**Collaborative polishing robot arm: product brief**

**Who needs it, and why**
- Small shops polish wavy metal and lacquered parts by hand. It is dusty, tiring work, and good polishers are scarce.
- They need a six-axis robot arm with a polishing head that works beside people without a fence.
- Our dealers install and repair it on site.

**Goals and targets**
- Payload 7 kg, polishing head included, centred up to 100 mm from the tool face
- At least 700 mm from the shoulder axis to the tool flange's axis
- At least 300° of travel and 120°/s in every joint
- Repeatability ±0.1 mm
- Polishing force 12 N, held steady over waves; up to 50 N at touchdown
- Pad speed at least 3,000 rpm
- If power fails at rest, the tool face sinks less than 50 mm
- At most 30 kg complete, so that two people can lift it
- A status light and two buttons near the tool, for hand guiding and storing points
- A dealer can change a joint in two hours with hand tools

**Duty and environment**
- Polishes through an eight-hour shift
- Polishing dust and splashes: IP54
- ISO 10218-1 and ISO/TS 15066

**It must fit**
- Tools: ISO 9409-1-50-4-M6, and an eight-pin M8 socket with 24 V
- Customers' benches: four M8 on a 132 mm circle
- Our pedestal: flat top 200 mm across, four M10 bolts from below on a 90 mm circle
- Our cabinet: 48 V, 350 W on average, and CAN by an M23 plug; 24 V, 5 A and RS-485 for tools on terminals
- Wool pads of 96 mm on 50 mm hook-and-loop discs, M6

**Volume, cost and making**
- 500 a year
- Parts cost up to €7,500, for a dealer price under €19,000
- We are a small robot builder. No single tool may cost over €30,000, and joints are set by fitters with hand gauges.

The designer's answer:

## What the weight asks of each axis

The worst pose is the arm stretched level with 7 kg held 100 mm beyond the tool face. I take 360 mm from shoulder to elbow, 303.5 to wrist 1 and 113.5 on to the flange's axis: 777 mm. The load then hangs 0.90 m from the shoulder, so it asks 7 × 9.81 × 0.90 = 62 N·m. The arm's own weight adds about 55.

Touchdown is milder. Pushing up at full stretch, the pad adds 50 N × 0.84 m = 42 N·m, but the head weighs only about 1.2 kg. That makes about 107 N·m.

## Choices that fix the layout

| Choice | Rival, at the brief's limits | Why it loses |
|---|---|---|
| Upper arm and forearm side by side, 148.5 mm apart | Both in one plane, with a forked elbow | 100 mm from the hinge, tubes of Ø80 and Ø60 touch at 38°, so travel ends near 284° |
| Two joint sizes, about 4.4 and 1.4 kg | One size for all six | 9 kg more, and 62 N·m more at the shoulder |
| Strain wave gears | Planetary gears with 3' of backlash | 777 mm × tan 0.05° = 0.7 mm of play |
| Size 25 gear, Ø110, in the large joints | Size 32, Ø142 | Mass grows about as (142/110)³: 15 kg more |
| Collisions found from motor current | A torque sensor in each joint | Six more sensors, against the cost aim |

Each joint is a module: gear, motor, brake, encoders and drive board in one housing. The large housing is Ø116 and the small one Ø78.

## Motors and gears against the load

The flexspline stands still and the outer ring turns, which gives 101:1 and 121:1. All day the motors give 1.9 × 101 × 0.8 = 153 N·m and 0.25 × 121 × 0.7 = 21 N·m.

| Axis | Needs, N·m | Motor, all day | Gear: rated / mean / peak |
|---|---|---|---|
| 1 base | no weight when upright; about 9 kg·m² × 8 rad/s² = 72 in bursts | 153 | 87 / 140 / 204 |
| 2 shoulder | 117 | 153 | 87 / 140 / 204 |
| 3 elbow | 54 | 153 | 87 / 140 / 204 |
| 4 wrist 1 | 18 | 21 | 24 / 39 / 54 |
| 5 wrist 2 | 15 | 21 | 24 / 39 / 54 |
| 6 flange | 7, with the load's centre 100 mm off its axis | 21 | 24 / 39 / 54 |

The shoulder exceeds its gear's rating at full stretch but stays under the permitted mean. For handling, the gear's life has to be worked out from the load cycle. While polishing, the light head keeps it under 87.

Crossed roller bearings carry the tilting moments. The small gear's usual bearing is too wide for a Ø78 housing, so it gets a slim one made to order.

## Holding the arm when power goes

A friction brake with a hollow centre would hold at once, but costs more. I use a pin brake: a spring lifts an Ø8 pin between the teeth of a star on the motor shaft, and a solenoid holds it down to run.

The price is some sinking before a tooth meets the pin. Three teeth allow at most 120°/101 = 1.19° at a large joint, and two allow 180°/121 = 1.49° at a small one. With all joints falling together the tool face sinks 17 + 9.5 + 4 + 3 = about 33 mm, plus what passes while the pin rises and the star slips.

A pin stops a fast rotor dead, so the star is clamped between friction linings and slips. In the large joint that happens at 2 × 0.38 × 120 N × 20.25 mm = 1.8 N·m, or about 185 N·m at the output: above the 117 needed. At the lining's highest friction, 0.41, it is 201 against the gear's peak of 204, so each clutch's slip must be measured. Without gear friction, a shoulder that has dropped 1.19° slips 1.19° × 117/(185 − 117) = 2.05° more: 29 mm at the tool face.

## Wires through the joints, head leads outside

Outside, the bus would need a loop at each of the six joints, within reach of dust and work. So it runs through a tube in each hollow shaft, in a PTFE liner of 15.4 or 8.4 mm bore. The spindle and sensor leads make a bundle of about 5 mm. Beside the bus they would leave no room to twist in the wrist, so they run outside in service loops.

Each joint has an encoder ring on the motor and one on the output. The output ring repeats every 360°, so on axes with more travel the controller must store the turn.

## The head sits beside the flange

In line, an 82 mm spindle would put the pad that much further from the wrist. Beside the flange, the pad's face is 114 mm from the tool face. The spindle's axis stands 62 mm out, which leaves 3 mm between the Ø40 spindle and the Ø78 force sensor. Touchdown loads the sensor with 50 N × 62 mm = 3.1 N·m, or 5.5 at the pad's outer rim; it is rated for 8. Polishing takes 12 N × 0.5 × 32 mm = 0.19 N·m from a 0.2 N·m spindle.

## Links that plug together

Where two links meet, a spigot sits in a lip, held by radial countersunk screws under a silicone band. Bolts in an outside flange would need a wider joint. At 185 N·m the large interface carries 185/0.05 = 3.7 kN, or 310 N on each of twelve M4 screws. The countersinks lie 0.1 mm off the threads, so the screws pull the faces together.

At the gear's peak of 204 N·m, the upper arm sees 13 MPa at its turned ends and the forearm's tube about 20 MPa.

## Pieces, materials and processes

| Pieces | Material | Process, and what it asks |
|---|---|---|
| Housings, 1,500 a year of each size | A356-T6 | Gravity die casting; a pressure die would pass the tool limit. Bores are machined |
| Base, forearm | A356-T6 | Sand casting at 500 a year; the base needs no core, the forearm one bent core |
| Upper arm, collars | 6061-T6 | Drawn tube, bonded and pinned into turned collars; no tool |
| Output flanges | 7075-T6 | Turned; hard anodised where the seal runs |
| Motor shafts | 42CrMo4 | Turned, hardened, ground |
| Brake stars | C45 | Laser cut, hardened, ground |
| Caps | PC-ABS | Injection moulded; 1° draft, thin ribs |
| Tool flange, adapter | 6061-T6 | Turned and drilled |
| Spindle bracket | 6061-T6 | Laser cut, finished on the mill |
| Mounting plate | S235 | Laser cut and drilled |

The mounting plate is needed because the pedestal's 90 mm bolt circle lies under the middle of the base.

Gears, motors, bearings, seals, solenoids, encoder rings, sensor, spindle, chuck and pad are bought.

## Building and repairing a joint

1. Press in the shaft seal and bond the stator.
2. Build rotor, rear bearing, bearing plate and brake clutch as a cartridge, and lower it in. The housing's bore guides the plate before the magnets reach the stator.
3. Fit gear, front bearing, seal and output flange from the other end.
4. Fit the brake, then set both encoder gaps to a 0.4 mm feeler: one with shims, one by sliding the carrier.
5. Add the drive board, plug the links together, thread the bus and close the caps.

To change a joint, the dealer takes off caps, bands and radial screws. The bus contacts must also come out of their plug housings, which don't pass the tubes.

## Check against the brief

| Target | Verdict |
|---|---|
| 7 kg at 100 mm | Torque suffices at full stretch; gear life there to be worked out, as 117 N·m exceeds the rated 87 |
| Reach 700 mm | Met: 777 mm |
| Travel 300° | Missed by the shoulder on a bench, whose top stops the elbow after about 200°. For the elbow to swing 60° below level on both sides, the base needs a column there, no wider than our pedestal and 360 × sin 60° + 58 − 120 + 20 to spare = 270 mm tall; its stiffness has to be worked out. On our pedestal about 300°, to be tested. Met by the other joints: about 320° at the elbow, where software keeps the folded wrist off the upper arm, and 350° or more elsewhere |
| 120°/s | To be tested; 140 and 180 expected |
| ±0.1 mm | To be tested |
| 12 N steady, 50 N touchdown | The sensor's rating suffices; the spindle's isn't shown to at 12 N: it bears friction up to 0.52, and 0.5 is a guess. If the wool grips harder, a spindle wound for nearer 3,000 rpm must give more torque. At 50 N friction could ask 0.8 N·m, above the spindle's peak of 0.6, and stall the pad for a moment, so the pad must land at rest, start once the force has eased to 6 N, as wool grips harder at rest, and only then be pressed to 12 N; friction and control to be tested |
| 3,000 rpm | Met: 4,000 rated |
| Sinks under 50 mm | Missed by the sum that leaves out gear friction: 33 + 29 = 62 mm, plus the pin's rise and the other stars' slip. The stars need more teeth; then to be tested |
| 30 kg | Met: 25.5 kg estimated |
| Light and buttons | Met, on the last joint |
| Two-hour joint change | To be tested; the bus plugs are the slow part |
| Eight-hour shift, 350 W, IP54 | To be tested |
| Safety standards | Missed as long as the loops of the head's leads can catch on someone beside the arm; the rest to be tested |
| Tool, bench, pedestal, cabinet and pad interfaces | Met: four M6 on 50 mm, eight-pin M8 socket with 24 V; four M8 on 132 mm; four M10 on 90 mm in a Ø180 plate; M23 with 48 V and CAN, 4.25 of 5 A at 24 V, RS-485; 96 mm pad, 50 mm disc, M6 |
| Tools under €30,000 | Not costed; gravity dies and sand patterns serve it |
| Parts €7,500 | Not costed; served by two joint sizes, pin brakes and current sensing |

Weak spots that stay open:
- Near the ends of wrist travel the head's leads bend tighter than is usual, so programs that go there every cycle wear them sooner; the retractors named below must guide them in wider bends.
- The slim wrist bearing and the output seals are special orders; the bearing's maker must still confirm its moment rating.
- The solenoid's pull is only calculated: 0.7 N with a hot coil against the spring's 0.6. It has to be measured hot before release.

Open points, not yet in the model that follows:
- The loops of the head's leads can catch, even on someone beside the arm, and that I don't accept: elastic retractors must draw them in against the arm. Their pull and the leads' bends have to be worked out, and a tie on the tool flange must keep that pull off the force sensor.
- The retractors, the stars' added teeth and the pad's start on the work hold up the arm's release.
- The column holds up only arms for benches.

design.py (build123d, millimetres) builds the pieces and their assembly, and ends with product, the parts list, where each made piece names the folder of its shop programs. Its other words: bodies: what moves as one, the first standing still; joins: how the copies of a body hold; joints: a tree, each at 0 in the pose drawn; stops: copies that meet at the end of a range; couples: gears, screws, belts and cables; followers: pushed along until they touch; springs: their two ends; order: each copy with the way it comes from, and how far; show: about six seconds of the product at work; stands: false if it is held, hung or bolted down; mounted: what a wall, door or bench holds; edge: stands at a table's edge; yearly: how many are made in a year; spec: the ratings, loads, sizes and flows of such a product; drives: what moves each axis; tools: tool points with their payload; harnesses: wires and cables with their ends, holds and runs, cut to length. Part 1 of 3:

FILE: design.py
"""Six-axis collaborative arm of 7 kg payload, with a force sensor and a polishing spindle."""

import functools
import math
from collections import defaultdict, namedtuple
from types import SimpleNamespace as Sizes

from build123d import *


SHOULDER_HEIGHT = 120
UPPER_ARM = 360
FOREARM = 303.5
FOREARM_OFFSET = 148.5  # leaves axis 5 115 mm beside axis 1
FLANGE_FACE = -107
BASE_TURN, SHOULDER_LEAN, ELBOW_BEND, WRIST_1, WRIST_2, TOOL_TURN = -32, 33.5, 85.5, 220.5, -78, -155

# ---- Fits
PRESS = 0.03  # a ground shaft is this much over its ground hub
PUSH = 0.02  # a seat that is pushed home by hand is this much under its hole
SLIP = 0.04  # a pilot or a bonded seat is this much under its hole
BEARING_PRESS = 0.01  # k5
SEAT_PRESS = 0.02  # a seat in aluminium is this much under the steel bush or dowel that nothing else retains
SPIGOT_PLAY = 0.06
BOND = 0.1  # room for structural epoxy, on the diameter
RUN = 0.05
LEAD_IN = 0.5
GAP = 0.5  # between two links that turn
PITCH = {2: 0.4, 2.5: 0.45, 3: 0.5, 4: 0.7, 6: 1, 8: 1.25, 10: 1.5}
CLEAR = {2: 2.4, 2.5: 2.9, 3: 3.4, 4: 4.5, 6: 6.6, 8: 9}
HEAD = {2: 3.8, 2.5: 4.5, 3: 5.5, 4: 7, 6: 10, 8: 13}
KEY = {2: 1.5, 2.5: 2, 3: 2.5, 4: 3, 6: 5, 8: 6}

# ---- Both joint sizes. A joint's origin is where its two axes cross: cap at +z, output at -z, branch at +x.
SEAT = -28  # the gear's seat in the housing
SPLINE_PILOT, SEAL_LEAD, SEAL_LEAD_ANGLE = 2, 2.5, 20  # the output flange's pilot on the gear, and its cone that opens the seal's lips
TUBE_HEAD, LINER_WALL = 2, 0.3  # cable tube
BAND_WALL, BAND_STRETCH = 1.5, 1.5
CAP_WALL, CAP_DRAFT, CAP_DISH, CAP_GROOVE = 2.5, 1, 0.8, 1.3
RIB_T, RIB_W, RIB_PITCH, RIB_DIP, RIB_PLAY = 1.2, 2, 7, 3, 0.15  # the cap's ribs that centre it in the housing
GASKET, GASKET_GAP = 2, 1.35  # closed-cell foam under caps and light ring
TIP_GASKET, TIP_GAP = 1.5, 1  # the same under each spigot's tip
GASKET_INSET, GASKET_W = 0.5, 3  # a cap's gasket lies back from the skirt, clear of where the gate is trimmed off
BOARD_Z, BOARD_T = 20, 1.6  # drive board, above the bearing plate
CAM_HUB, CAM_KEY, CAM_KEY_L, KEYWAY = 11, 2, 8, 1.2  # DIN 6885
STAR_Z, STAR_T, LINING_T, THRUST_T, WAVE_H, SHIM_T = 5, 2, 0.5, 0.8, 1, 0.5  # brake, above the bearing plate
THRUST_Z = STAR_Z - LINING_T - THRUST_T
SHIM_Z = THRUST_Z - WAVE_H - SHIM_T
BRAKE_STROKE, PIN_D, PIN_L, PIN_BORE, PIN_CROWN, PIN_TOP = 2.8, 8, 10, 6, 2.5, STAR_Z - 1
BUSH_D, BUSH_L, BUSH_SUNK, VENT = 12, 10, 6.5, 3  # DIN 179
SOLENOID_Z, SOLENOID_L, SOLENOID_W, SOLENOID_H, SOLENOID_T, SOLENOID_BACK, SOLENOID_PITCH = 8, 30, 16, 14, 1.2, 7.9, 15
PUSH_ROD, PLUNGER_D, PLUNGER_TOP, COIL_D = 2, 5.5, SOLENOID_Z + SOLENOID_L + 1, 11.2
SOLENOID_HOLES = [SOLENOID_Z + (SOLENOID_L + side * SOLENOID_PITCH) / 2 for side in (-1, 1)]
BRACKET_T, BRACKET_X, BRACKET_NECK_X, BRACKET_FOOT_X, BRACKET_FOOT_Y, BRACKET_TAB_Y = 1.5, (-4.5, 5.5), -1.5, -13, 19, 0.5
BRACKET_HOLES, BRACKET_CLEAR = ((0.5, 15.2), (-9.5, 15.2)), 3.2  # far apart and ISO 273 fine, as the screws set the solenoid's rod beside the star
BRACKET_CORNER = 2.5  # cut off the foot, which passes the brake hub's flange on its way in
ENCODER_Z, READ, RING_T, CARRIER_T = 12, 1.3, 1.5, 1.1  # encoders, above the bearing plate; READ is a chip's 0.9 and 0.4 of air
MOTOR_RING_Z, OUTPUT_RING_Z = ENCODER_Z - READ - RING_T, ENCODER_Z + BOARD_T + READ
HUB_TOP, TUBE_TOP = MOTOR_RING_Z + RING_T, OUTPUT_RING_Z + RING_T + CARRIER_T
CARRIER_Z, CARRIER_SLIDE = HUB_TOP + 0.5, 1  # the tube's step lies this far below the carrier, which can slide on the tube while its air gap is set
ENCODER_PILLAR = 11
ENCODER_SHIM = (3, 6, ENCODER_Z - ENCODER_PILLAR)  # DIN 988; picked from 0.5 to 1.5 in tenths, and drawn at the mean
PILLAR_M, PILLAR_STUD, LIGHT_PILLAR = 2.5, 6, 25
SHOULDER_D, SHOULDER_THREAD, CAP_GRIP = 3.2, 6, 5  # the cover screws bottom on the pillars, so the plastic bears only its gasket's push
BRAKE_ANGLE, LEADS_ANGLE, ENCODER_ANGLE, PLATE_SCREW_ANGLE = 60, 180, 210, 30  # from the first pillar
NOTCH, LEADS_SLOT, BUS_NOTCH, TIE_POST, TIE_POST_Y = 10, 12, 14, 30, 3.5  # cable ways in plate and board
GUIDE_BORE, GUIDE_D, GUIDE_FLAT, GUIDE_FLANGE, GUIDE_POST = 7, 10.5, 4.6, 13.5, 7.5

LARGE = Sizes(
    name="Large", od=116, neck=114, branch=113, blend=5, end=-70, reach=79.5, lip=14, seam=50, slant=9, top=73, edge=7, dish=90,
    pillar_r=49.5, pillar_angle=0,
    spigot=100, way=88, radial_m=4, radial_l=12, dowel_angle=90, collar=104, seal=(104, 111, 5), recess=60, tube_seat=5,  # interface
    gear=110, ratio=100, gear_pcd=102, out_pcd=77, screws=12, m=4, gear_screw=35, out_screw=25, out_web=6.5,  # strain wave gear, size 25
    gear_face=-64, spline=85, spline_w=10, teeth=63.5, race=88, race_foot=88, race_z=-52, brim=3, diaphragm=88, cam_bore=32,
    wall_top=-21, shaft_seal=(35, 47, 5), bearing=(30, 42, 7), shaft_bore=22, tube_bearing=(20, 27, 4), tube_bore=16,
    motor=85, stack=18, coil=5.5, rim=2.2, air=63, rotor_bore=51, motor_room=92, ledge=11, plate=108, plate_t=10,
    pin_r=43, star_seat=35, clutch=45, star_teeth=3, tooth_root=10, ring=(50, 65), track_r=28.75, rib_angle=60, bus_angle=-25, bus_r=45)
SMALL = Sizes(
    name="Small", od=78, neck=77, branch=75, blend=4, end=-56, reach=57, lip=10, seam=36, slant=9, top=55, edge=6, dish=54,
    pillar_r=31.5, pillar_angle=60,
    spigot=64, way=52, radial_m=3, radial_l=10, dowel_angle=102, collar=66, seal=(66, 73, 4), recess=30, tube_seat=3.5,  # interface
    gear=72, ratio=120, gear_pcd=66, out_pcd=54, screws=8, m=3, gear_screw=20, out_screw=16, out_web=5.5,  # strain wave gear, size 17
    gear_face=-54.5, spline=60, spline_w=6.5, teeth=43.2, race=53, race_foot=59, race_z=-40, brim=3, diaphragm=60, cam_bore=18,
    wall_top=-23.5, shaft_seal=(20, 26, 3), bearing=(17, 26, 5), shaft_bore=13, tube_bearing=(12, 18, 4), tube_bore=9,
    motor=50, stack=8, coil=4, rim=1.6, air=35, rotor_bore=26, motor_room=57, ledge=-5, plate=71, plate_t=8,
    pin_r=26.5, star_seat=20, clutch=28, star_teeth=2, tooth_root=7, ring=(20, 34.5), track_r=13.5, rib_angle=90, bus_angle=0, bus_r=29.5)
LARGE.clip = Sizes(t=1.5, groove=33, slot=1.6, lug=5.6, back=3.9, hole=2.5, wide=5, gap=5)  # DIN 471
SMALL.clip = Sizes(t=1.2, groove=19, slot=1.3, lug=4, back=2.6, hole=2, wide=4, gap=3.6)  # DIN 471
for s in (LARGE, SMALL):
    s.face = s.end - GAP  # the next link's lip bears here
    s.lip_od = s.branch - 2 * BAND_WALL
    s.band_bore = s.lip_od - BAND_STRETCH
    s.spigot_l = s.lip - TIP_GAP
    s.span = s.reach - s.face  # from axis to axis of two joints that are plugged together
    s.stack_z = s.wall_top + 1 + s.coil
    s.deck = s.ledge + s.plate_t  # top of the bearing plate
    s.mouth = s.plate + 0.6  # guides the plate, and with it the rotor, before the magnets reach the stator
    s.front_z = s.gear_face - s.bearing[2]  # front bearing, and the shaft's end
    s.tube_z = s.front_z - WAVE_H - s.tube_seat  # the cable tube's head bears here
    s.out_z = s.gear_face - s.out_web  # the heads of the output flange's screws bear here

# ---- Links
ARM_TUBE, ARM_FLARE, ARM_COLLAR = 80, 20, 82.5
ARM_WALL, ARM_SOCKET, ARM_SUNK, ARM_PIN, ARM_PIN_L = 4, 79.5, 11, 4, 14
ARM_LENGTH = UPPER_ARM - 2 * LARGE.reach
FORE_TUBE, FORE_WALL, FORE_FLARE = 60, 4.5, 22
FORE_MOUTH = 89.5
FORE_END = FOREARM - SMALL.reach
FORE_ROOT = LARGE.face - LARGE.lip
# The forearm's round sections, each from the inside to the outside of its bend: x, z, x, z from the root
FORE_ROWS = [(56.5, 0, -56.5, 0), (56, -7, -54, -11), (56, -15, -45, -31), (57, -23, -26, -56), (61, -29, 3, -78),
             (71, -33, 40, -91), (86, -34, 76, -94), (110, -34, 110, -94)]

# ---- Base
PLATE_D, PLATE_T, PLATE_PCD = 180, 12, 90
PLATE_EDGE = 0.5
BASE_D, BASE_RIM, BASE_CONE, BASE_PCD, BASE_RIB = 158, 10, 148, 132, 62
BASE_LIP = SHOULDER_HEIGHT + LARGE.face
BASE_BODY = BASE_LIP - LARGE.lip
BASE_FLOOR, BASE_DRAFT = 6, 2
BASE_WASHER = (8.4, 16, 1.6)  # ISO 7089
BOX_L, BOX_W, BOX_H = 166, 44, 33
PIN_POCKET = (18, 10, 68)  # length, width and radius of the pockets over the locating pins
SOCKET_Z, SOCKET_FLANGE, SOCKET_T, PLUG_L = 16.5, 28, 3, 76
PLUG_END, BOOT_L, BASE_CABLE = 7 + PLUG_L, 22, 9
PLUG_SCREW, CASE_SCREW = (12, -45, 52), 4  # radius, angle and height of the plug's screw; its head and the one in the sensor's side
SOCKET_M, SOCKET_PITCH, SOCKET_BORE = 23, 22.6, 20  # M23 x 1 receptacle with the 28 mm flange
EARTH_AT = (-20, 22, BASE_FLOOR)
MOUNT_PLACE, MOUNT_W, MOUNT_H = Pos(12, 0, BASE_FLOOR), 12.5, 3.5

# ---- Light cap
LIGHT_Z, LIGHT_TOP, LIGHT_OD, LIGHT_ID = 62, 67, 77, 52
LIGHT_BOARD, LIGHT_POCKET, LIGHT_HOLE, KEY_X, KEY_D, PAD_T, PAD_REBATE, PAD_LUG = 69, 72, 40, 12, 14, 1.6, 0.85, 4.5
LIGHT_GASKET = (LIGHT_POCKET - 1, LIGHT_OD - 2 * GASKET_INSET)
LAMP_Z = 56.5  # the lamps stand well under the ring, so that it glows evenly
LIGHT_GRIP = round(LIGHT_Z + 2 - SMALL.deck - BOARD_Z - BOARD_T - LIGHT_PILLAR, 1)
STEM_H = 3.4  # over the board; the ring squeezes the pad down, which leaves 0.3 over each switch

# ---- Tool flange: ISO 9409-1-50-4-M6
FLANGE_STEP, FLANGE_RIM = -96, 63
FLANGE_PCD, FLANGE_RECESS, FLANGE_FLOOR = 50, 31.5, -91
DIAMOND_D, DIAMOND_L, DIAMOND_LAND, DIAMOND_SHANK, DIAMOND_SHANK_L = 6, 7, 1, 4, 6  # the adapter's locating pin, DIN 6321 C
PORT_Z, PORT_FLAT, PORT_ANGLE, TOOL_BOARD, TOOL_POST, TOOL_POST_Y, TOOL_TIE_PILLAR = -80, 36.5, 180, 46, 5, 18, 12
TOOL_TIE_STUD = 5  # short, so that the pillar clamps the tool board before it bottoms in the low post

# ---- Polishing head
SENSOR_D, ADAPTER_STEP, SENSOR_TOP, SENSOR_SEAL, SENSOR_HUB, SENSOR_FACE = 78, -110, -120, -134, -136, -140
SENSOR_PCD, HUB_PCD, HUB_PILOT, GLAND_Z, GLAND_ANGLE = 66, 36, 20, -125, 160
SPINDLE_X, SPINDLE_D, SPINDLE_L = 62, 40, 82
SPINDLE_SHAFT, SPINDLE_PILOT, SPINDLE_PCD = 6, 17, 29
HOLDER_T, HOLDER_D, HOLDER_EAR = 4, 56, 43
CHUCK_D, CHUCK_TOP, GRUB_Z, NUT_D, NUT_TOP, NUT_END = 13, -146, -155, 19, -166, -178  # ER11, DIN 6499
SHANK, DISC_D, DISC_TOP, DISC_FACE = 4, 50, -201, -209
LOOP_D, PAD_D, PAD_FACE = 64, 96, -221


# ---- Features that many pieces share
UP = (Align.CENTER, Align.CENTER, Align.MIN)
DOWN = (Align.CENTER, Align.CENTER, Align.MAX)
FLIP = Rot(180, 0, 0)
# A hole runs along -z of its place. kind: drill, ream, tap, flat (a counterbore), seat (the same, bored H7) or sink (head: the countersink's diameter)
Bore = namedtuple("Bore", "place d depth kind head pitch", defaults=("drill", 0, 0))


def polar(r, angle, z=0):
    return Rot(0, 0, angle) * Pos(r, 0, z)


def circle_of(r, count, z=0, start=0, turn=Location()):
    return [polar(r, start + 360 * k / count, z) * turn for k in range(count)]


def section(corners):
    """Half section about z. A corner is (diameter, z); a third number chamfers it, or rounds it if negative."""
    with BuildSketch(Plane.XZ) as sketch:
        with BuildLine():
            Polyline([(c[0] / 2, c[1]) for c in corners], close=True)
        make_face()
        for d, z, size in (c for c in corners if len(c) == 3):
            corner = sketch.vertices().sort_by_distance((d / 2, z))[0]
            chamfer(corner, size) if size > 0 else fillet(corner, -size)
    return sketch.sketch


def ring(bore, od, z0, z1, edge=0):
    e = (edge,) if edge else ()
    return [(bore, z0, *e * bool(bore)), (od, z0, *e), (od, z1, *e), (bore, z1, *e * bool(bore))]


def pitch_of(hole):
    return hole.pitch or PITCH[hole.d]


def drill(holes):
    for hole in holes:
        with Locations(hole.place):
            Cylinder(hole.d / 2, hole.depth, align=DOWN, mode=Mode.SUBTRACT)
            if hole.kind == "tap":  # the core hole goes three pitches further
                Cylinder((hole.d - pitch_of(hole)) / 2, hole.depth + 3 * pitch_of(hole), align=DOWN, mode=Mode.SUBTRACT)
            if hole.kind == "sink":
                Cone(1, hole.head / 2, hole.head / 2 - 1, rotation=(0, 0, 30), align=DOWN, mode=Mode.SUBTRACT)


def turned(corners, holes=()):
    with BuildPart() as piece:
        revolve(section(corners), Axis.Z)
        drill(holes)
    return piece.part


def moved(place, holes):
    return [hole._replace(place=place * hole.place) for hole in holes]


# ---- The interface between links: a spigot in a lip, a dowel, and radial screws under a band.
# Its origin is the lip's end face, and the spigot goes in along -z.
HEAD_SUNK = 0.3
DRAW = 0.1  # the countersinks lie this much further from the shoulder than the threads, so the heads wedge the lip's face against it


def radial_places(s, r):
    return circle_of(r, s.screws, -s.lip / 2, 180 / s.screws, Rot(0, 90, 0))


def dowel_place(s, z):
    return polar((s.spigot + s.way) / 4, s.dowel_angle, z)


def lip_holes(s):
    head = 2.24 * s.radial_m + 2 * (HEAD_SUNK + DRAW)
    return [*(Bore(Pos(0, 0, -DRAW) * p, CLEAR[s.radial_m], (s.lip_od - s.spigot) / 2 + 1, "sink", head) for p in radial_places(s, s.lip_od / 2)),
            Bore(dowel_place(s, -s.lip), 3, 4, "ream")]


def spigot_holes(s):
    depth = s.radial_l + HEAD_SUNK - (s.lip_od - s.spigot) / 2 + 1.4
    return [*(Bore(p, s.radial_m, depth, "tap") for p in radial_places(s, s.spigot / 2)),
            Bore(dowel_place(s, -s.spigot_l) * FLIP, 3.1, 5)]


def lip_bore(s):
    return [(0, -s.lip), (s.spigot, -s.lip), (s.spigot, -0.3), (s.spigot + 0.6, 0), (0, 0)]


def spigot_corners(s, z, way):
    """From the shoulder at z to the spigot's tip."""
    return [(s.spigot - SPIGOT_PLAY, z), (s.spigot - SPIGOT_PLAY, z + way * s.spigot_l, LEAD_IN)]


def make_tip_gasket(s):
    return turned(ring(s.way, s.spigot, 0, TIP_GASKET), [Bore(dowel_place(s, TIP_GASKET), 3, TIP_GASKET)])


def make_band(s):
    return turned([(s.band_bore, -s.lip), (s.branch, -s.lip, -0.6), (s.branch, 0, -0.6), (s.band_bore, 0)])


# ---- Housings and caps
def branch_place(s):
    return Pos(s.reach, 0, 0) * Rot(0, 90, 0)


def seam_place(s):
    return Pos(0, 0, s.seam) * Rot(0, -s.slant, 0)


def gear_places(s, z):
    return circle_of(s.gear_pcd / 2, s.screws, z, 180 / s.screws, FLIP)


def plate_screw_places(s, z):
    return circle_of(s.pillar_r, 3, z, s.pillar_angle + PLATE_SCREW_ANGLE)


def pillar_places(s, z):
    return circle_of(s.pillar_r, 3, z, s.pillar_angle)


def housing_skin(s):
    """The barrel, which swells from the output to the cap, blended into the branch."""
    with BuildPart() as skin:
        with BuildSketch(Plane.XZ):
            with BuildLine():
                Polyline((-s.neck / 2, s.end), (0, s.end), (0, s.top), (-s.od / 2, s.top))
                ThreePointArc((-s.od / 2, s.top), (-s.od / 2, 2 * s.seam - s.top), (-s.neck / 2, s.end))
            make_face()
        revolve(axis=Axis.Z)
        with BuildSketch(Plane(origin=(0, 0, 0), x_dir=(0, 0, -1), z_dir=(1, 0, 0))):
            Circle(s.branch / 2)
        extrude(amount=s.reach - s.lip)
        fillet(skin.edges().filter_by(GeomType.BSPLINE), s.blend)
    return skin.part


def gear_room(s):
    seal_z, lip_z = s.end + s.seal[2], SEAT + s.shaft_seal[2]
    return [(s.seal[1] + 0.6, s.end), (s.seal[1], s.end + LEAD_IN), (s.seal[1], seal_z), (s.gear, seal_z, 0.3), (s.gear, SEAT),
            (s.shaft_seal[1], SEAT, LEAD_IN), (s.shaft_seal[1], lip_z), (s.shaft_seal[0] + 2, lip_z), (s.shaft_seal[0] + 2, s.wall_top)]


def motor_room(s):
    stack_top = s.stack_z + s.stack
    return [(s.motor - 1.6, s.wall_top), (s.motor - 1.6, s.stack_z), (s.motor + SLIP, s.stack_z), (s.motor + SLIP, stack_top, LEAD_IN),
            (s.motor_room, stack_top), (s.motor_room, s.ledge), (s.plate, s.ledge), (s.plate, s.deck - 2), (s.mouth, s.deck - 1), (s.mouth, s.top)]


def branch_room(s, length):
    """The cored way from the branch, over the bearing plate, to the board."""
    with BuildPart() as room:
        with BuildSketch(Plane.YZ):
            Circle(s.way / 2)
        extrude(amount=length)
        with Locations((0, 0, s.deck)):
            Cylinder(s.od / 2, s.od, align=DOWN, mode=Mode.SUBTRACT)
    return room.part


def housing_holes(s):
    depth = s.gear_screw - (SEAT - s.race_z) + 1.5
    return [*(Bore(p, s.m, depth, "tap") for p in gear_places(s, SEAT)),
            *(Bore(p, 3, 17 - s.plate_t, "tap") for p in plate_screw_places(s, s.ledge)),
            *moved(branch_place(s), lip_holes(s))]


def make_housing(s):
    with BuildPart() as housing:
        add(housing_skin(s))
        split(bisect_by=Plane(seam_place(s)), keep=Keep.BOTTOM)
        with Locations(branch_place(s)):
            Cylinder(s.lip_od / 2, s.lip, align=DOWN)
        revolve(section([(0, s.end), *gear_room(s), *motor_room(s), (0, s.top)]), Axis.Z, mode=Mode.SUBTRACT)
        add(branch_room(s, s.reach), mode=Mode.SUBTRACT)
        add(branch_place(s) * turned(lip_bore(s)), mode=Mode.SUBTRACT)
        drill(housing_holes(s))
    return housing.part


def cap_diameter(s, z):
    return s.od - 2 * (z - s.seam) * math.tan(math.radians(CAP_DRAFT))


def cap_outside(s, light=False):
    """What the mould's cavity forms: the skirt, the dished top with the groove round its badge, and the screws' wells."""
    if light:
        deck, rim = LAMP_Z - BOARD_T, LIGHT_Z - GASKET_GAP
        crown = [(cap_diameter(s, rim), rim), (LIGHT_POCKET, rim), (LIGHT_POCKET - 0.3, deck, -CAP_WALL / 2), (0, deck)]
    else:
        crown = [(cap_diameter(s, s.top), s.top, -s.edge), (s.dish + 2, s.top), (s.dish + 0.6, s.top - CAP_GROOVE), (s.dish - 1.6, s.top - CAP_GROOVE),
                 (s.dish - 2, s.top - CAP_DISH), (0, s.top - CAP_DISH)]
    with BuildPart() as outside:
        revolve(section([(0, 0), (cap_diameter(s, 0), 0), *crown]), Axis.Z)
        if not light:
            with Locations(*pillar_places(s, cap_boss_z(s) + CAP_GRIP)):
                Cone(2.4, 2.6, 10, align=UP, mode=Mode.SUBTRACT)
    return outside.part


def cap_boss_z(s, light=False):
    return s.deck + BOARD_Z + BOARD_T + (LIGHT_PILLAR if light else BOARD_Z)


def cap_roof(s, light=False):
    return (LAMP_Z - BOARD_T if light else s.top - CAP_DISH / 2) - CAP_WALL


def cap_inside(s, light=False):
    """What the mould's core forms: the hollow, with three bosses that stand on the pillars."""
    roof, foot = cap_roof(s, light), cap_boss_z(s, light)
    with BuildPart() as inside:
        corner = 1.5 if light else s.edge - CAP_WALL
        revolve(section([(0, 0), (cap_diameter(s, 0) - 2 * CAP_WALL, 0), (cap_diameter(s, roof) - 2 * CAP_WALL, roof, -corner), (0, roof)]), Axis.Z)
        with Locations(*pillar_places(s, foot)):
            Cone(3, 3.9, roof + 1 - foot, align=UP, mode=Mode.SUBTRACT)
        with Locations(*pillar_places(s, foot - 1)):
            Cone(SHOULDER_D / 2 + 0.25, SHOULDER_D / 2 + 0.1, (LAMP_Z - BOARD_T - foot if light else CAP_GRIP) + 1, align=UP)
        if light:  # the light board's plug passes here
            with Locations((0, 0, roof)):
                Cone(LIGHT_HOLE / 2 + 0.1, LIGHT_HOLE / 2, CAP_WALL, align=UP)
    return inside.part


def cap_rib_places(s):
    return [Rot(0, 0, s.rib_angle + 120 * k + side * math.degrees(RIB_PITCH / s.mouth)) for k in range(3) for side in (-1, 1)]


def cap_ribs(s, light=False):  # three pairs, which reach into the housing's mouth
    ribs, pilot, top = [], s.mouth - 2 * RIB_PLAY, cap_roof(s, light) + 0.5
    for place in cap_rib_places(s):
        seam = s.seam + (place * Pos(pilot / 2, 0)).position.X * math.tan(math.radians(s.slant))
        tip, root, wall = seam - RIB_DIP, seam + GASKET + 0.5, s.od - 2 * CAP_WALL + 1
        with BuildPart() as rib:
            revolve(section([(pilot - 2 * RIB_W, tip), (pilot - 0.1, tip, LEAD_IN), (pilot, root), (wall, root), (wall, top, 1 if light else 2.5), (pilot - 2 * RIB_W - 0.6, top)]), Axis.Z)
            with BuildSketch(Plane.YZ):
                Polygon((-RIB_T / 2, tip), (RIB_T / 2, tip), (RIB_T / 2 + 0.3, top), (-RIB_T / 2 - 0.3, top), align=None)
            extrude(amount=s.od, mode=Mode.INTERSECT)
        ribs.append(place * rib.part)
    return ribs


def make_cap(s, light=False):
    with BuildPart() as cap:
        add(cap_outside(s, light))
        add(cap_inside(s, light), mode=Mode.SUBTRACT)
        split(bisect_by=Plane(seam_place(s)).offset(GASKET_GAP), keep=Keep.TOP)
        add(cap_ribs(s, light))
    return cap.part


def gasket_radii(s):
    return s.od / 2 - GASKET_INSET, s.od / 2 - GASKET_INSET - GASKET_W


def make_gasket(s):
    stretch = 1 / math.cos(math.radians(s.slant))
    outer, inner = gasket_radii(s)
    with BuildPart() as gasket:
        with BuildSketch():
            SlotOverall(2 * outer * stretch, 2 * outer)
            SlotOverall(2 * inner * stretch, 2 * inner, mode=Mode.SUBTRACT)
        extrude(amount=GASKET)
    return gasket.part


def make_light_gasket():
    return turned(ring(*LIGHT_GASKET, 0, GASKET))


def light_ring_outside():
    with BuildPart() as outside:
        revolve(section([(LIGHT_ID, LIGHT_Z), (LIGHT_OD, LIGHT_Z), (LIGHT_OD - 0.4, LIGHT_TOP, -3), (LIGHT_ID + 0.4, LIGHT_TOP, -1)]), Axis.Z)
        with Locations(*pillar_places(SMALL, LIGHT_Z + 2)):
            Cone(2.4, 2.5, 4, align=UP, mode=Mode.SUBTRACT)
            Cone(SHOULDER_D / 2 + 0.1, SHOULDER_D / 2 + 0.15, 2, align=DOWN, mode=Mode.SUBTRACT)
    return outside.part


def pad_lug(d):  # clocks the key pad in the ring
    top = LIGHT_Z + 0.45 * d
    return Pos(LIGHT_ID / 2 + 1.5, 0) * turned([(0, LIGHT_Z), (d, LIGHT_Z), (d - 0.2, top), (0, top)])


def light_ring_inside():  # the channel over the lamps, and the rebate for the key pad
    with BuildPart() as inside:
        revolve(section([(LIGHT_ID + 6, LIGHT_Z), (LIGHT_OD - 5, LIGHT_Z), (LIGHT_OD - 5.2, LIGHT_Z + 2.5, -0.8), (LIGHT_ID + 6.2, LIGHT_Z + 2.5, -0.8)]), Axis.Z)
        with Locations(*pillar_places(SMALL, LIGHT_Z)):
            Cone(3.4, 3.6, 3, align=UP, mode=Mode.SUBTRACT)
        revolve(section([(0, LIGHT_Z), (LIGHT_ID + 3.6, LIGHT_Z), (LIGHT_ID + 3.4, LIGHT_Z + PAD_REBATE), (0, LIGHT_Z + PAD_REBATE)]), Axis.Z)
        add(pad_lug(PAD_LUG + 0.3))
    return inside.part


def light_ring_legs():  # they hold the light board down
    leg = turned([(SHOULDER_D + 0.3, LAMP_Z), (6.4, LAMP_Z), (6.8, LIGHT_Z), (SHOULDER_D + 0.2, LIGHT_Z)])
    return [place * leg for place in pillar_places(SMALL, 0)]


def make_light_ring():
    with BuildPart() as light:
        add(light_ring_outside())
        add(light_ring_inside(), mode=Mode.SUBTRACT)
        add(light_ring_legs())
    return light.part


def key_pad_outside():
    top = LIGHT_TOP - 1
    with BuildPart() as outside:
        revolve(section([(0, LIGHT_Z), (LIGHT_ID + 3, LIGHT_Z), (LIGHT_ID + 2.9, LIGHT_Z + PAD_T), (LIGHT_ID - 0.2, LIGHT_Z + PAD_T), (LIGHT_ID - 0.4, top, -0.8), (0, top)]), Axis.Z)
        with Locations((0, KEY_X, top), (0, -KEY_X, top)):  # keys for hand guiding and for storing a point
            Cone(KEY_D / 2, KEY_D / 2 - 0.5, 0.7, align=UP)
        add(pad_lug(PAD_LUG))
    return outside.part


def key_pad_inside():
    return turned([(0, LIGHT_Z), (LIGHT_ID - 3, LIGHT_Z), (LIGHT_ID - 3.2, LIGHT_Z + 2.7), (0, LIGHT_Z + 2.7)])


def key_pad_legs():  # a stem over each switch, and a skirt that stands on the board
    stem = turned([(0, LAMP_Z + STEM_H), (3.5, LAMP_Z + STEM_H), (4.5, LIGHT_Z + 2.7), (0, LIGHT_Z + 2.7)])
    skirt = turned([(LIGHT_ID - 2, LAMP_Z), (LIGHT_ID + 2, LAMP_Z), (LIGHT_ID + 3, LIGHT_Z), (LIGHT_ID - 3, LIGHT_Z)])
    return [skirt, *(Pos(0, y) * stem for y in (KEY_X, -KEY_X))]


def make_key_pad():
    with BuildPart() as pad:
        add(key_pad_outside())
        add(key_pad_inside(), mode=Mode.SUBTRACT)
        add(key_pad_legs())
    return pad.part


# ---- Strain wave gear, hat type, with its crossed roller bearing. The flexspline is held and the ring is the output, which adds one to the ratio.
# The wrist's gear comes on a slim bearing that is no wider than its brim
def out_places(s, z):
    return circle_of(s.out_pcd / 2, s.screws, z, 0, FLIP)


def raceway(s, play):
    middle, half = (s.race_z + SEAT - s.brim) / 2, s.m - 1
    return [(s.race + play, middle - half), (s.race + play + 2 * half, middle), (s.race + play, middle + half)]


def inner_race_holes(s):
    z = s.gear_face + s.spline_w
    return [Bore(p, s.m, s.out_screw - (z - s.out_z) + 1.5, "tap") for p in out_places(s, z)]


def make_circular_spline(s):
    return turned(ring(s.teeth + 0.2, s.spline - SLIP, s.gear_face, s.gear_face + s.spline_w, 0.3),
                  [Bore(p, CLEAR[s.m], s.spline_w) for p in out_places(s, s.gear_face)])


def make_flexspline(s):
    wall, under, mouth = 0.5, SEAT - s.brim, s.gear_face + 0.5
    return turned([(s.teeth - 2 * wall, mouth), (s.teeth, mouth), (s.teeth, SEAT - 1 - wall, -0.8), (s.diaphragm, SEAT - 1 - wall), (s.diaphragm + 1, under),
                   (s.gear - SLIP, under), (s.gear - SLIP, SEAT, LEAD_IN), (s.diaphragm + 1, SEAT), (s.diaphragm, SEAT - 1), (s.teeth - 2 * wall, SEAT - 1, -1.3)],
                  [Bore(p, CLEAR[s.m], s.brim) for p in gear_places(s, under)])


def make_wave_generator(s):
    """The keyed cam in its thin ball bearing, held between the shaft's shoulder and the front bearing."""
    od, z0, z1, top = s.teeth - 1.1, s.gear_face + 0.5, s.gear_face + s.spline_w, s.gear_face + CAM_HUB  # the oval cam is drawn round
    bore, inner, outer = s.cam_bore, 0.8 * od, 0.94 * od
    with BuildPart() as cam:
        revolve(section([(bore, s.gear_face), (bore + 1.8, s.gear_face), (bore + 1.8, z0), (inner, z0), (inner, z0 + 1), (outer, z0 + 1), (outer, z0), (od, z0),
                         (od, z1), (outer, z1), (outer, z1 - 1), (inner, z1 - 1), (inner, z1), (bore + 6, z1), (bore + 6, top), (bore, top, 0.3)]), Axis.Z)
        with Locations((bore / 2, 0, s.gear_face)):
            Box(CAM_KEY, CAM_KEY, CAM_HUB, align=UP, mode=Mode.SUBTRACT)
    return cam.part


def make_inner_race(s):
    z0, z1 = s.gear_face + s.spline_w, SEAT - s.brim - 1
    step = [(s.race_foot, s.race_z - GAP), (s.race, s.race_z - GAP)] if s.race_foot > s.race else []
    return turned([(s.teeth + 2, z0), (s.race_foot, z0, 0.3), *step, *raceway(s, 0), (s.race, z1), (s.teeth + 2, z1)], inner_race_holes(s))


def make_outer_race(s):
    z1 = SEAT - s.brim
    return turned([(s.race + 0.1, s.race_z), *raceway(s, 0.1), (s.race + 0.1, z1), (s.gear - SLIP, z1), (s.gear - SLIP, s.race_z, 0.3)],
                  [Bore(p, CLEAR[s.m], z1 - s.race_z) for p in gear_places(s, s.race_z)])


# ---- Frameless motor of 18 slots and 20 poles
def make_stator(s):
    with BuildPart() as stator:
        with BuildSketch(Plane.XY.offset(s.stack_z)):
            Circle(s.motor / 2)
            Circle(s.air / 2, mode=Mode.SUBTRACT)
            with PolarLocations(s.air / 2, 18):
                Rectangle(2.4, 1.2, mode=Mode.SUBTRACT)
        extrude(amount=s.stack)
    return stator.part


def make_winding(s):
    with BuildPart() as winding:
        outer, inner = s.motor - 2 * s.rim, s.air + 2.6
        revolve(section([(inner, 0), (outer, 0), (outer, s.coil, 0.3 * s.coil), (inner, s.coil, 0.3 * s.coil)]), Axis.Z)
        with Locations(*circle_of((outer + inner) / 4, 18, s.coil, 10)):  # between the coils
            Box(outer - inner, 1, 1.5 * s.coil, mode=Mode.SUBTRACT)
    return winding.part


def make_rotor(s):
    outer = s.air / 2 - 0.6
    with BuildPart() as rotor:
        with BuildSketch(Plane.XY.offset(s.stack_z - 2)):
            Circle(outer)
            Circle(s.rotor_bore / 2, mode=Mode.SUBTRACT)
            with PolarLocations(outer, 20):
                Rectangle(4, 0.5, mode=Mode.SUBTRACT)
        extrude(amount=s.stack + 4)
    return rotor.part


# ---- Turned pieces of a joint
def output_flange_section(s):
    tip, track, pilot = s.face - s.spigot_l, s.end + s.seal[2], s.gear_face + SPLINE_PILOT
    nose, rim = s.collar - 2 * SEAL_LEAD * math.tan(math.radians(SEAL_LEAD_ANGLE)), track + SEAL_LEAD
    mouth = [(s.spline + 0.6, rim, 0.3), (s.spline + 0.6, pilot + LEAD_IN), (s.spline, pilot)] if rim > pilot else [(s.spline, rim, 0.3)]
    od, seat = s.bearing[1], s.tube_bearing[0] + 1
    return [(seat, s.tube_z, 0.3), (s.recess, s.tube_z), (s.recess, tip, LEAD_IN), *spigot_corners(s, s.face, -1)[::-1], (s.collar, s.face), (s.collar, track), (nose, rim),
            *mouth, (s.spline, s.gear_face), (od, s.gear_face, LEAD_IN), (od, s.front_z - WAVE_H), (seat, s.front_z - WAVE_H)]


def output_flange_holes(s):
    tip = s.face - s.spigot_l
    return [*(Bore(p, HEAD[s.m] + 0.5, s.out_z - tip, "flat") for p in out_places(s, tip)),
            *(Bore(p, CLEAR[s.m], s.out_web) for p in out_places(s, s.out_z)), *moved(Pos(0, 0, s.face), spigot_holes(s))]


def make_output_flange(s):
    return turned(output_flange_section(s), output_flange_holes(s))


def tube_bearing_z(s):
    return s.deck + HUB_TOP - s.tube_bearing[2]


def motor_shaft_section(s, stock=0):
    """stock: what the seats and the seal's track keep for grinding."""
    seat, cam, seal = s.bearing[0] + BEARING_PRESS + stock, s.cam_bore - PUSH + stock, s.shaft_seal[0] + stock
    cam_top, rotor_top, top = s.gear_face + CAM_HUB, s.stack_z + s.stack + 2, tube_bearing_z(s) - 1.4
    rotor, shoulder = s.rotor_bore - SLIP + stock, s.bearing[0] + 2.8
    return [(s.shaft_bore, s.front_z), (seat, s.front_z, LEAD_IN), (seat, s.gear_face), (cam, s.gear_face, 0.2), (cam, cam_top), (seal, cam_top, 0.4),
            (seal, s.stack_z - 2), (rotor, s.stack_z - 2, LEAD_IN), (rotor, rotor_top), (s.rotor_bore + 3, rotor_top), (s.rotor_bore + 3, rotor_top + 1.5),
            (shoulder, rotor_top + 1.5), (shoulder, s.ledge), (seat, s.ledge), (seat, top, 0.3), (s.shaft_bore, top)]


def key_place(s):
    """On the keyway's floor, with z pointing outward."""
    return Pos(s.cam_bore / 2 - KEYWAY, 0, s.gear_face + CAM_HUB / 2) * Rot(0, 90, 0)


def make_key():
    with BuildPart() as key:
        with BuildSketch():
            SlotOverall(CAM_KEY_L, CAM_KEY)
        extrude(amount=CAM_KEY)
    return key.part


def make_motor_shaft(s):
    with BuildPart() as shaft:
        revolve(section(motor_shaft_section(s)), Axis.Z)
        add(key_place(s) * make_key(), mode=Mode.SUBTRACT)
    return shaft.part


def cable_tube_section(s):
    d, mouth, seat, step, top = s.tube_bearing[0], s.tube_z - TUBE_HEAD, s.tube_z + s.tube_seat, s.deck + CARRIER_Z - CARRIER_SLIDE, s.deck + TUBE_TOP
    return [(s.tube_bore, mouth, 1), (d + 6, mouth, 0.3), (d + 6, s.tube_z), (d + 1 - SLIP, s.tube_z), (d + 1 - SLIP, seat, 0.2),
            (d - PUSH, seat), (d - PUSH, step, 0.15), (d - 1 - PUSH, step), (d - 1 - PUSH, top, 0.3), (s.tube_bore, top, 0.4)]


def make_cable_tube(s):
    return turned(cable_tube_section(s))


def make_tube_liner(s):
    """The bus wires slide on it as they twist. It goes in straight, and a hot cone flares its ends into the tube's chamfers."""
    (bore, mouth, bell), *_, (_, top, flare) = cable_tube_section(s)
    outside = [(bore + 2 * bell, mouth), (bore, mouth + bell), (bore, top - flare), (bore + 2 * flare, top)]
    return turned([*outside, *((d - 2 * LINER_WALL, z) for d, z in outside[::-1])])


def brake_place(s):
    """On the bearing plate, under the brake pin, with x pointing outward."""
    return polar(s.pin_r, s.pillar_angle + BRAKE_ANGLE, s.deck)


def leads_place(s):
    """The inner end of the slot for the motor's leads."""
    return polar(s.motor / 2 - 2, s.pillar_angle + LEADS_ANGLE)


def encoder_place(s, z):
    """Between the two tracks of the encoder rings, with x pointing outward."""
    return polar(s.track_r, s.pillar_angle + ENCODER_ANGLE, s.deck + z)


def tie_post_place(s):
    """In the board's notch, where the bus comes up from the branch."""
    return polar(s.bus_r, s.bus_angle, s.deck) * Pos(0, TIE_POST_Y) * Rot(0, 0, 30)


def bearing_plate_section(s):
    """The rear bearing is bonded against the roof, and takes the wave generator's thrust both ways. The rim is g6 in the housing's H7."""
    od, roof = s.bearing[1], s.ledge + s.bearing[2]
    return [(od + PUSH, s.ledge, LEAD_IN), (s.plate - PUSH, s.ledge, LEAD_IN), (s.plate - PUSH, s.deck, 0.3), (od - 4, s.deck), (od - 4, roof), (od + PUSH, roof)]


def bearing_plate_holes(s):
    return [*(Bore(p, CLEAR[3], s.plate_t) for p in plate_screw_places(s, s.deck)),
            *(Bore(p, PILLAR_M, s.plate_t + 1, "tap") for p in [*pillar_places(s, s.deck), *(encoder_place(s, 0) * p for p in ENCODER_POSTS), tie_post_place(s)]),
            *(Bore(brake_place(s) * Pos(x, y), 3, s.plate_t + 1, "tap") for x, y in BRACKET_HOLES),
            Bore(brake_place(s), VENT, s.plate_t), Bore(brake_place(s), BUSH_D - SEAT_PRESS, BUSH_SUNK, "seat")]


def make_bearing_plate(s):
    with BuildPart() as plate:
        revolve(section(bearing_plate_section(s)), Axis.Z)
        with BuildSketch(Plane.XY.offset(s.ledge)):
            with Locations(leads_place(s) * Pos(10, 0)):
                SlotCenterToCenter(20, LEADS_SLOT)
        extrude(amount=s.plate_t, mode=Mode.SUBTRACT)
        drill(bearing_plate_holes(s))
    return plate.part


def brake_hub_section(s, stock=0):
    """The clutch lies under its flange, the motor's encoder ring on it, and the tube's bearing in it. stock: what the bore keeps for grinding."""
    bore, foot, flange = s.bearing[0] + BEARING_PRESS - PRESS - stock, s.ledge + s.bearing[2], s.deck + STAR_Z + STAR_T + LINING_T
    (pilot, od), seat, floor, ring_z, top = s.ring, s.tube_bearing[1] - BEARING_PRESS, tube_bearing_z(s), s.deck + MOTOR_RING_Z, s.deck + HUB_TOP
    return [(bore, foot, 0.3 + stock / 2), (s.star_seat, foot, (s.star_seat - s.bearing[0]) / 2 - 1.2), (s.star_seat, flange), (od, flange, 0.3), (od, ring_z),
            (pilot - SLIP, ring_z), (pilot - SLIP, top, 0.3), (seat, top, 0.3), (seat, floor), (seat - 2, floor), (seat - 2, floor - 1), (bore, floor - 1)]


def clip_groove(s):
    low = s.deck + SHIM_Z - s.clip.t
    return s.clip.groove, low, low + s.clip.slot


def hub_flats(s):  # across the two flats that drive the thrust washer
    return s.clip.groove - 0.2


def make_brake_hub(s):
    floor, low, high = clip_groove(s)
    with BuildPart() as hub:
        revolve(section(brake_hub_section(s)), Axis.Z)
        revolve(section(ring(floor, s.clutch, low, high)), Axis.Z, mode=Mode.SUBTRACT)
        with Locations(*circle_of(hub_flats(s) / 2, 2, s.deck + STAR_Z)):
            Box(2, s.star_seat, s.plate_t + STAR_Z, align=(Align.MIN, Align.CENTER, Align.MAX), mode=Mode.SUBTRACT)
    return hub.part


# ---- Encoders. Two like multipole rings face each other, each with a master and a nonius track; the board between them has a reader on each side.
# The poles are 1.5 wide, so a ring's field has fallen to less than a hundredth at the other ring's reader.
# Both air gaps are set to a plastic feeler of 0.4, within 0.1: the motor's by the shims under the board's posts, then the output's by sliding its carrier on the tube.
ENCODER_EDGE, ENCODER_L, ENCODER_W = -4.2, 24.6, 19
ENCODER_POSTS = [Pos(17, y) for y in (-6, 6)]
CARRIER_WALL, CARRIER_SPREAD = 3, 18


def output_carrier_section(s):
    bore, (pilot, od), foot, ring_z, top = s.tube_bearing[0] - 1, s.ring, s.deck + CARRIER_Z, s.deck + OUTPUT_RING_Z, s.deck + TUBE_TOP
    return [(bore, foot, 0.3), (bore + 2 * CARRIER_WALL, foot, 0.3), (bore + 2 * CARRIER_WALL, ring_z), (pilot - SLIP, ring_z, 0.3), (pilot - SLIP, ring_z + RING_T),
            (od, ring_z + RING_T), (od, top, 0.2), (bore, top)]


def carrier_screws(s):
    """Its two set screws look into the branch, where a key reaches them. With the carrier off, flange and tube draw out together."""
    return [Bore(polar((s.tube_bearing[0] - 1) / 2 + CARRIER_WALL, side * CARRIER_SPREAD, s.deck + CARRIER_Z + 2) * Rot(0, 90, 0), 2, CARRIER_WALL + 1, "tap") for side in (-1, 1)]


def make_output_carrier(s):
    return turned(output_carrier_section(s), carrier_screws(s))


def make_encoder_ring(s):  # the magnetised face is up
    return turned(ring(*s.ring, 0, RING_T, 0.2))


def make_encoder_board():
    with BuildPart() as board:
        with BuildSketch():
            with Locations((ENCODER_EDGE + ENCODER_L / 2, 0)):
                RectangleRounded(ENCODER_L, ENCODER_W, 3)
            with Locations(*ENCODER_POSTS):
                Circle(2.6 / 2, mode=Mode.SUBTRACT)
        extrude(amount=BOARD_T)
    return board.part


# ---- Pin brake, drawn released: the spring lifts the pin between the star's teeth when the solenoid is off
TOOTH_TIP, STAR_PLAY = 3.5, 0.2
ROD_GAP = 1.4  # between the teeth and the solenoid's rod, which stands beside them while the motor runs


def make_brake_star(s):
    root, tip = s.clutch / 2 + 1, s.pin_r - PUSH_ROD / 2 - ROD_GAP
    with BuildPart() as star:
        with BuildSketch() as outline:
            Circle(root)
            with PolarLocations(0, s.star_teeth, 180 / s.star_teeth):
                Polygon((root - 2, -s.tooth_root / 2), (tip, -TOOTH_TIP / 2), (tip, TOOTH_TIP / 2), (root - 2, s.tooth_root / 2), align=None)
            fillet(outline.vertices().sort_by_distance((0, 0, 0))[-2 * s.star_teeth:], 0.8)
            fillet(outline.vertices().filter_by(lambda v: math.hypot(v.X, v.Y) < root + 0.1 and abs(v.Y) > 0.1), 4)
            Circle((s.star_seat + STAR_PLAY) / 2, mode=Mode.SUBTRACT)
        extrude(amount=STAR_T)
    return star.part


def make_lining(s):
    return turned(ring(s.star_seat + 1, s.clutch, 0, LINING_T))


def make_thrust_washer(s):
    with BuildPart() as washer:
        with BuildSketch(mode=Mode.PRIVATE) as hole:
            Circle((s.star_seat + STAR_PLAY) / 2)
            Rectangle(hub_flats(s) + STAR_PLAY, s.clutch, mode=Mode.INTERSECT)
        Cylinder(s.clutch / 2, THRUST_T, align=UP)
        extrude(hole.sketch, THRUST_T, mode=Mode.SUBTRACT)
    return washer.part


# A cup that runs in a hard bush. The solenoid's rod only pushes on its crown, whose edge stays square so that a tooth can't wedge it down
PIN_SECTION = [(PIN_BORE, PIN_TOP - PIN_L), (PIN_D - RUN, PIN_TOP - PIN_L, 0.3), (PIN_D - RUN, PIN_TOP), (0, PIN_TOP), (0, PIN_TOP - PIN_CROWN), (PIN_BORE, PIN_TOP - PIN_CROWN)]
# The spring gives 0.35 N with the pin up, five times the weight of pin and plunger, and 0.6 N with it down.
# Across the whole stroke the solenoid pulls 1.2 N cold and 0.7 N with its coil at 90 C
SPRING = Sizes(wire=0.35, outer=5.5, coils=12, free=14.5, fitted=BUSH_SUNK + PIN_TOP - PIN_CROWN)


def make_brake_pin():
    return turned(PIN_SECTION)


def make_pin_bush():
    return turned(ring(PIN_D, BUSH_D, 0, BUSH_L, 0.3))


def make_brake_spring():  # a coil, drawn as the sleeve that it fills
    return turned(ring(SPRING.outer - 2 * SPRING.wire, SPRING.outer, 0, SPRING.fitted))


def solenoid_screw_places(y):
    return [Pos(0, y, z) * Rot(-90, 0, 0) for z in SOLENOID_HOLES]


BRACKET_TOP = PLUNGER_TOP + BRAKE_STROKE + BRACKET_T
BRACKET_HEEL = SOLENOID_BACK + 2 * BRACKET_T
BRACKET_FOOT = [(BRACKET_X[1], BRACKET_HEEL + 2.5), (BRACKET_X[1] - 3, BRACKET_FOOT_Y), (BRACKET_FOOT_X, BRACKET_FOOT_Y),
                (BRACKET_FOOT_X, BRACKET_HEEL + 0.5 + BRACKET_CORNER), (BRACKET_FOOT_X + BRACKET_CORNER, BRACKET_HEEL + 0.5), (BRACKET_NECK_X, BRACKET_HEEL + 0.5)]

def make_solenoid_bracket():
    """A foot, an upright that is narrow where the star passes, and a tab that stops the plunger and leaves half its end free to be pushed.
    It is austenitic: a magnetic tab would be a second pole, and hold the plunger back."""
    y, t, top = SOLENOID_BACK, BRACKET_T, BRACKET_TOP
    with BuildPart() as bracket:
        with BuildSketch(Plane.YZ.offset(BRACKET_X[0])) as side:
            Polygon((y, 0), (BRACKET_HEEL + 0.5, 0), (BRACKET_HEEL + 0.5, t), (y + t, t), (y + t, top), (BRACKET_TAB_Y, top), (BRACKET_TAB_Y, top - t), (y, top - t), align=None)
            for corner, radius in (((y, 0), 2 * t), ((y + t, t), t), ((y + t, top), 2 * t), ((y, top - t), t)):
                fillet(side.vertices().sort_by_distance(corner)[0], radius)
        extrude(amount=BRACKET_X[1] - BRACKET_X[0])
        with Locations((BRACKET_NECK_X, 0, 0)):
            Box(SOLENOID_W, BRACKET_FOOT_Y, SOLENOID_Z + 1, align=(Align.MAX, Align.MIN, Align.MIN), mode=Mode.SUBTRACT)
        with BuildSketch():
            Polygon((BRACKET_X[1], BRACKET_HEEL + 0.5), *BRACKET_FOOT[:-1], align=None)
        extrude(amount=t)
        drill([*(Bore(Pos(*at, t), BRACKET_CLEAR, t) for at in BRACKET_HOLES), *(Bore(p, BRACKET_CLEAR, t) for p in solenoid_screw_places(y + t))])
    return bracket.part


SOLENOID_TAPS = [Bore(p, 3, SOLENOID_T, "tap") for p in solenoid_screw_places(SOLENOID_BACK)]
CORE_TOP, POLE_D, POLE_TIP, POLE_ANGLE = SOLENOID_Z + 10, 5, 2.4, 30  # the plunger's cone dips into the core, and its rim stops on it
POLE_Z = CORE_TOP - (POLE_D - POLE_TIP) / 2 / math.tan(math.radians(POLE_ANGLE))


def make_solenoid():
    with BuildPart() as solenoid:
        with Locations((0, SOLENOID_BACK, SOLENOID_Z)):  # open frame
            Box(SOLENOID_W, SOLENOID_H, SOLENOID_L, align=(Align.CENTER, Align.MAX, Align.MIN))
        with Locations((0, SOLENOID_BACK - SOLENOID_T, SOLENOID_Z + SOLENOID_T)):
            Box(SOLENOID_W, SOLENOID_H, SOLENOID_L - 2 * SOLENOID_T, align=(Align.CENTER, Align.MAX, Align.MIN), mode=Mode.SUBTRACT)
        drill(SOLENOID_TAPS)
        with Locations((0, 0, SOLENOID_Z)):  # coil, and the fixed core in it
            Cylinder(COIL_D / 2, SOLENOID_L, align=UP)
            Cylinder(PUSH_ROD / 2 + 0.1, SOLENOID_L, align=UP, mode=Mode.SUBTRACT)
        with Locations((0, 0, CORE_TOP)):
            Cylinder(PLUNGER_D / 2 + 0.1, SOLENOID_L, align=UP, mode=Mode.SUBTRACT)
            Cone((POLE_TIP + RUN) / 2, (POLE_D + RUN) / 2, CORE_TOP - POLE_Z, align=DOWN, mode=Mode.SUBTRACT)
    return solenoid.part


def make_plunger():
    return turned([(0, PIN_TOP), (PUSH_ROD, PIN_TOP, 0.2), (PUSH_ROD, POLE_Z), (POLE_TIP, POLE_Z), (POLE_D, CORE_TOP), (PLUNGER_D, CORE_TOP),
                   (PLUNGER_D, PLUNGER_TOP, 0.3), (0, PLUNGER_TOP)])


def guide_outside():
    """A flange on the drive board, and the post that the bus is tied to. Its rounded bore keeps the wires off the rim of the turning tube."""
    with BuildPart() as outside:
        revolve(section([(GUIDE_BORE, 0), (GUIDE_FLANGE, 0), (GUIDE_FLANGE - 0.1, 1.5), (GUIDE_BORE + 0.1, 1.5, -0.5)]), Axis.Z)
        with Locations((GUIDE_BORE / 2 + 1.85, 0, 1.5)):
            Cone(1.25, 1.15, GUIDE_POST - 1.5, align=UP)
    return outside.part


def guide_sleeve():  # its flat keys it in the board
    with BuildPart() as sleeve:
        revolve(section([(GUIDE_BORE + 0.1, -2.8, -0.6), (GUIDE_D - 0.1, -2.8, 0.3), (GUIDE_D, 0), (GUIDE_BORE, 0)]), Axis.Z)
        split(bisect_by=Plane.YZ.offset(GUIDE_FLAT), keep=Keep.BOTTOM)
    return sleeve.part


def make_cable_guide():
    with BuildPart() as guide:
        add([guide_outside(), guide_sleeve()])
    return guide.part


# ---- Boards
# Sockets by radius, angle from the first pillar, and turn. J1: bus through the tube, J2: bus through the branch, J3: motor, J4: brake, J5: light ring, J6: encoders
LARGE.sockets = {"J1": (21, 255, 90), "J2": (26, 335, 90), "J3": (30, 180, 90), "J4": (24, 84, 90), "J6": (37, 221, 90)}
SMALL.sockets = {"J1": (16, 240, 90), "J2": (16, 305, 90), "J3": (17, 172, 90), "J4": (12, 105, 90), "J5": (12, 15, 90), "J6": (23.25, 208, 90)}
LARGE.bus_pins = ["+48V", "+48V", "CANH", "GND", "GND", "CANL"]
SMALL.bus_pins = ["+48V", "CANH", "GND", "CANL"]
FUSE_NET = "+48V_IN"  # from the inlet of a small drive board or the tool board to its fuse
LIGHT_PINS = ["+12V", "GND", "LAMP", "KEY1", "KEY2", "+3V3"]
ENCODER_PINS = ["MISO", "MOSI", "SCK", "CS2", "CS1", "GND", "+5V"]
PORT_PINS = ["+24V", "DI1", "DI2", "DO1", "DO2", "AI1", "AI2", "GND"]
TOOL_BUS_X, TOOL_PORT_X = 3.5, -5


def guide_place(s, z):
    return polar(0, s.pillar_angle + s.sockets["J1"][1] + 180, z)


def make_drive_board(s):
    r = s.plate / 2 - 0.5
    with BuildPart() as board:
        with BuildSketch():
            Circle(r)
            Circle(GUIDE_D / 2 + 0.1, mode=Mode.SUBTRACT)
            with Locations(guide_place(s, 0) * Pos(GUIDE_FLAT + 1.1, 0)):
                Rectangle(2, GUIDE_D)
            notches = ((s.pin_r - SOLENOID_W / 2 - 1, s.pillar_angle + BRAKE_ANGLE, 2.5, 19),  # solenoid
                       (s.pillar_r - 4.5, s.pillar_angle + LEADS_ANGLE, 0, NOTCH),  # motor leads
                       (s.pillar_r - 3.5, s.pillar_angle + ENCODER_ANGLE, 0, NOTCH),  # encoder lead
                       (s.bus_r - 4, s.bus_angle, 0, BUS_NOTCH))  # bus to the branch
            for start, angle, side, width in notches:
                with Locations(polar(start + 15, angle) * Pos(0, side)):
                    RectangleRounded(30, width, 2, mode=Mode.SUBTRACT)
            with Locations(*pillar_places(s, 0)):
                Circle(2.7 / 2, mode=Mode.SUBTRACT)
        extrude(amount=BOARD_T)
    return board.part


def make_light_board():
    return turned(ring(0, LIGHT_BOARD, 0, BOARD_T), [Bore(p, SHOULDER_D + 0.2, BOARD_T) for p in pillar_places(SMALL, BOARD_T)])


def tool_post_places(z):
    return circle_of(TOOL_POST_Y, 2, z, 90)


def make_tool_board():
    return turned(ring(0, TOOL_BOARD, 0, BOARD_T), [Bore(p, 2.7, BOARD_T) for p in tool_post_places(BOARD_T)])


# ---- Base and links
def base_bolt_places(z):
    return circle_of(BASE_PCD / 2, 4, z, 45)


def base_pin_places(z):
    return circle_of(PIN_POCKET[2], 2, z, 90)


PLATE_HOLES = [*(Bore(p, 8, PLATE_T + 2.5, "tap") for p in base_bolt_places(PLATE_T)), *(Bore(p, 6, 8, "ream") for p in base_pin_places(PLATE_T)),
               *(Bore(p, 10, PLATE_T + 3, "tap") for p in circle_of(PLATE_PCD / 2, 4, PLATE_T))]  # for the pedestal's bolts


def make_mounting_plate():
    return turned(ring(0, PLATE_D, 0, PLATE_T, PLATE_EDGE), PLATE_HOLES)


SOCKET_PLACE = Pos(-BOX_L / 2, 0, SOCKET_Z) * Rot(0, -90, 0)


def socket_screw_places(z):
    return circle_of(SOCKET_PITCH / math.sqrt(2), 4, z, 45)


BASE_HOLES = [*(Bore(p, CLEAR[8], BASE_RIM) for p in base_bolt_places(BASE_RIM)), *(Bore(p, 6.1, BASE_RIM) for p in base_pin_places(BASE_RIM)),
              *moved(SOCKET_PLACE, [Bore(Location(), SOCKET_BORE, (BOX_L - LARGE.way) / 2 + 4), *(Bore(p, 3, 7, "tap") for p in socket_screw_places(0))]),
              Bore(Pos(*EARTH_AT), 4, BASE_FLOOR + 1.5, "tap"), *moved(Pos(0, 0, BASE_LIP), lip_holes(LARGE))]


def base_casting():
    """A cone on a flange, with four bolt pockets, and the connector box across it."""
    lean = math.tan(math.radians(BASE_DRAFT))
    with BuildPart() as base:
        revolve(section([(0, BASE_RIM), (BASE_CONE, BASE_RIM), (LARGE.branch - 1, BASE_BODY - 1), (0, BASE_BODY - 1)]), Axis.Z)
        with BuildSketch(Plane.XY.offset(BASE_RIM)):
            with GridLocations(BASE_RIB + 50, BASE_RIB + 50, 2, 2):
                RectangleRounded(50, 50, 4)
        extrude(amount=BASE_BODY, taper=-BASE_DRAFT, mode=Mode.SUBTRACT)
        revolve(section([(0, 0), (BASE_D, 0), (BASE_D - 2 * lean * BASE_RIM, BASE_RIM, -2), (LARGE.branch + 1, BASE_RIM), (LARGE.branch, BASE_BODY), (0, BASE_BODY)]), Axis.Z)
        with BuildPart() as box:
            with BuildSketch():
                with Locations((-0.75, 0)):  # stock on the socket's seat
                    RectangleRounded(BOX_L + 1.5 + 2 * lean * BOX_H, BOX_W + 2 * lean * BOX_H, 4)
            extrude(amount=BOX_H, taper=BASE_DRAFT)
            fillet(box.edges().group_by(Axis.Z)[-1], 1.5)
        revolve(section([(0, BASE_FLOOR), (LARGE.way - 2, BASE_FLOOR, -3), (LARGE.way, BASE_BODY), (0, BASE_BODY)]), Axis.Z, mode=Mode.SUBTRACT)
    return base.part


def make_base():
    with BuildPart() as base:
        add(base_casting())
        revolve(section(ring(LARGE.way, LARGE.lip_od, BASE_BODY, BASE_LIP)), Axis.Z)
        add(Pos(0, 0, BASE_LIP) * turned(lip_bore(LARGE)), mode=Mode.SUBTRACT)
        with Locations(SOCKET_PLACE):  # the socket's seat
            Box(2 * BOX_H + 10, 2 * BOX_W, 5, align=UP, mode=Mode.SUBTRACT)
        with BuildSketch(Plane.XY.offset(BASE_RIM)):
            with Locations(*base_pin_places(0)):
                SlotOverall(*PIN_POCKET[:2], rotation=90)
        extrude(amount=BASE_BODY, mode=Mode.SUBTRACT)
        drill(BASE_HOLES)
    return base.part


def make_base_socket():
    with BuildPart() as socket:
        with BuildSketch():
            RectangleRounded(SOCKET_FLANGE, SOCKET_FLANGE, 3)
        extrude(amount=SOCKET_T)
        revolve(section([(0, -12), (SOCKET_BORE - 0.2, -12, 0.5), (SOCKET_BORE - 0.2, 0), (SOCKET_M, 0), (SOCKET_M, 18, 0.5), (17, 18), (17, 6), (0, 6)]), Axis.Z)
        drill(Bore(p, CLEAR[3], SOCKET_T) for p in socket_screw_places(SOCKET_T))
    return socket.part
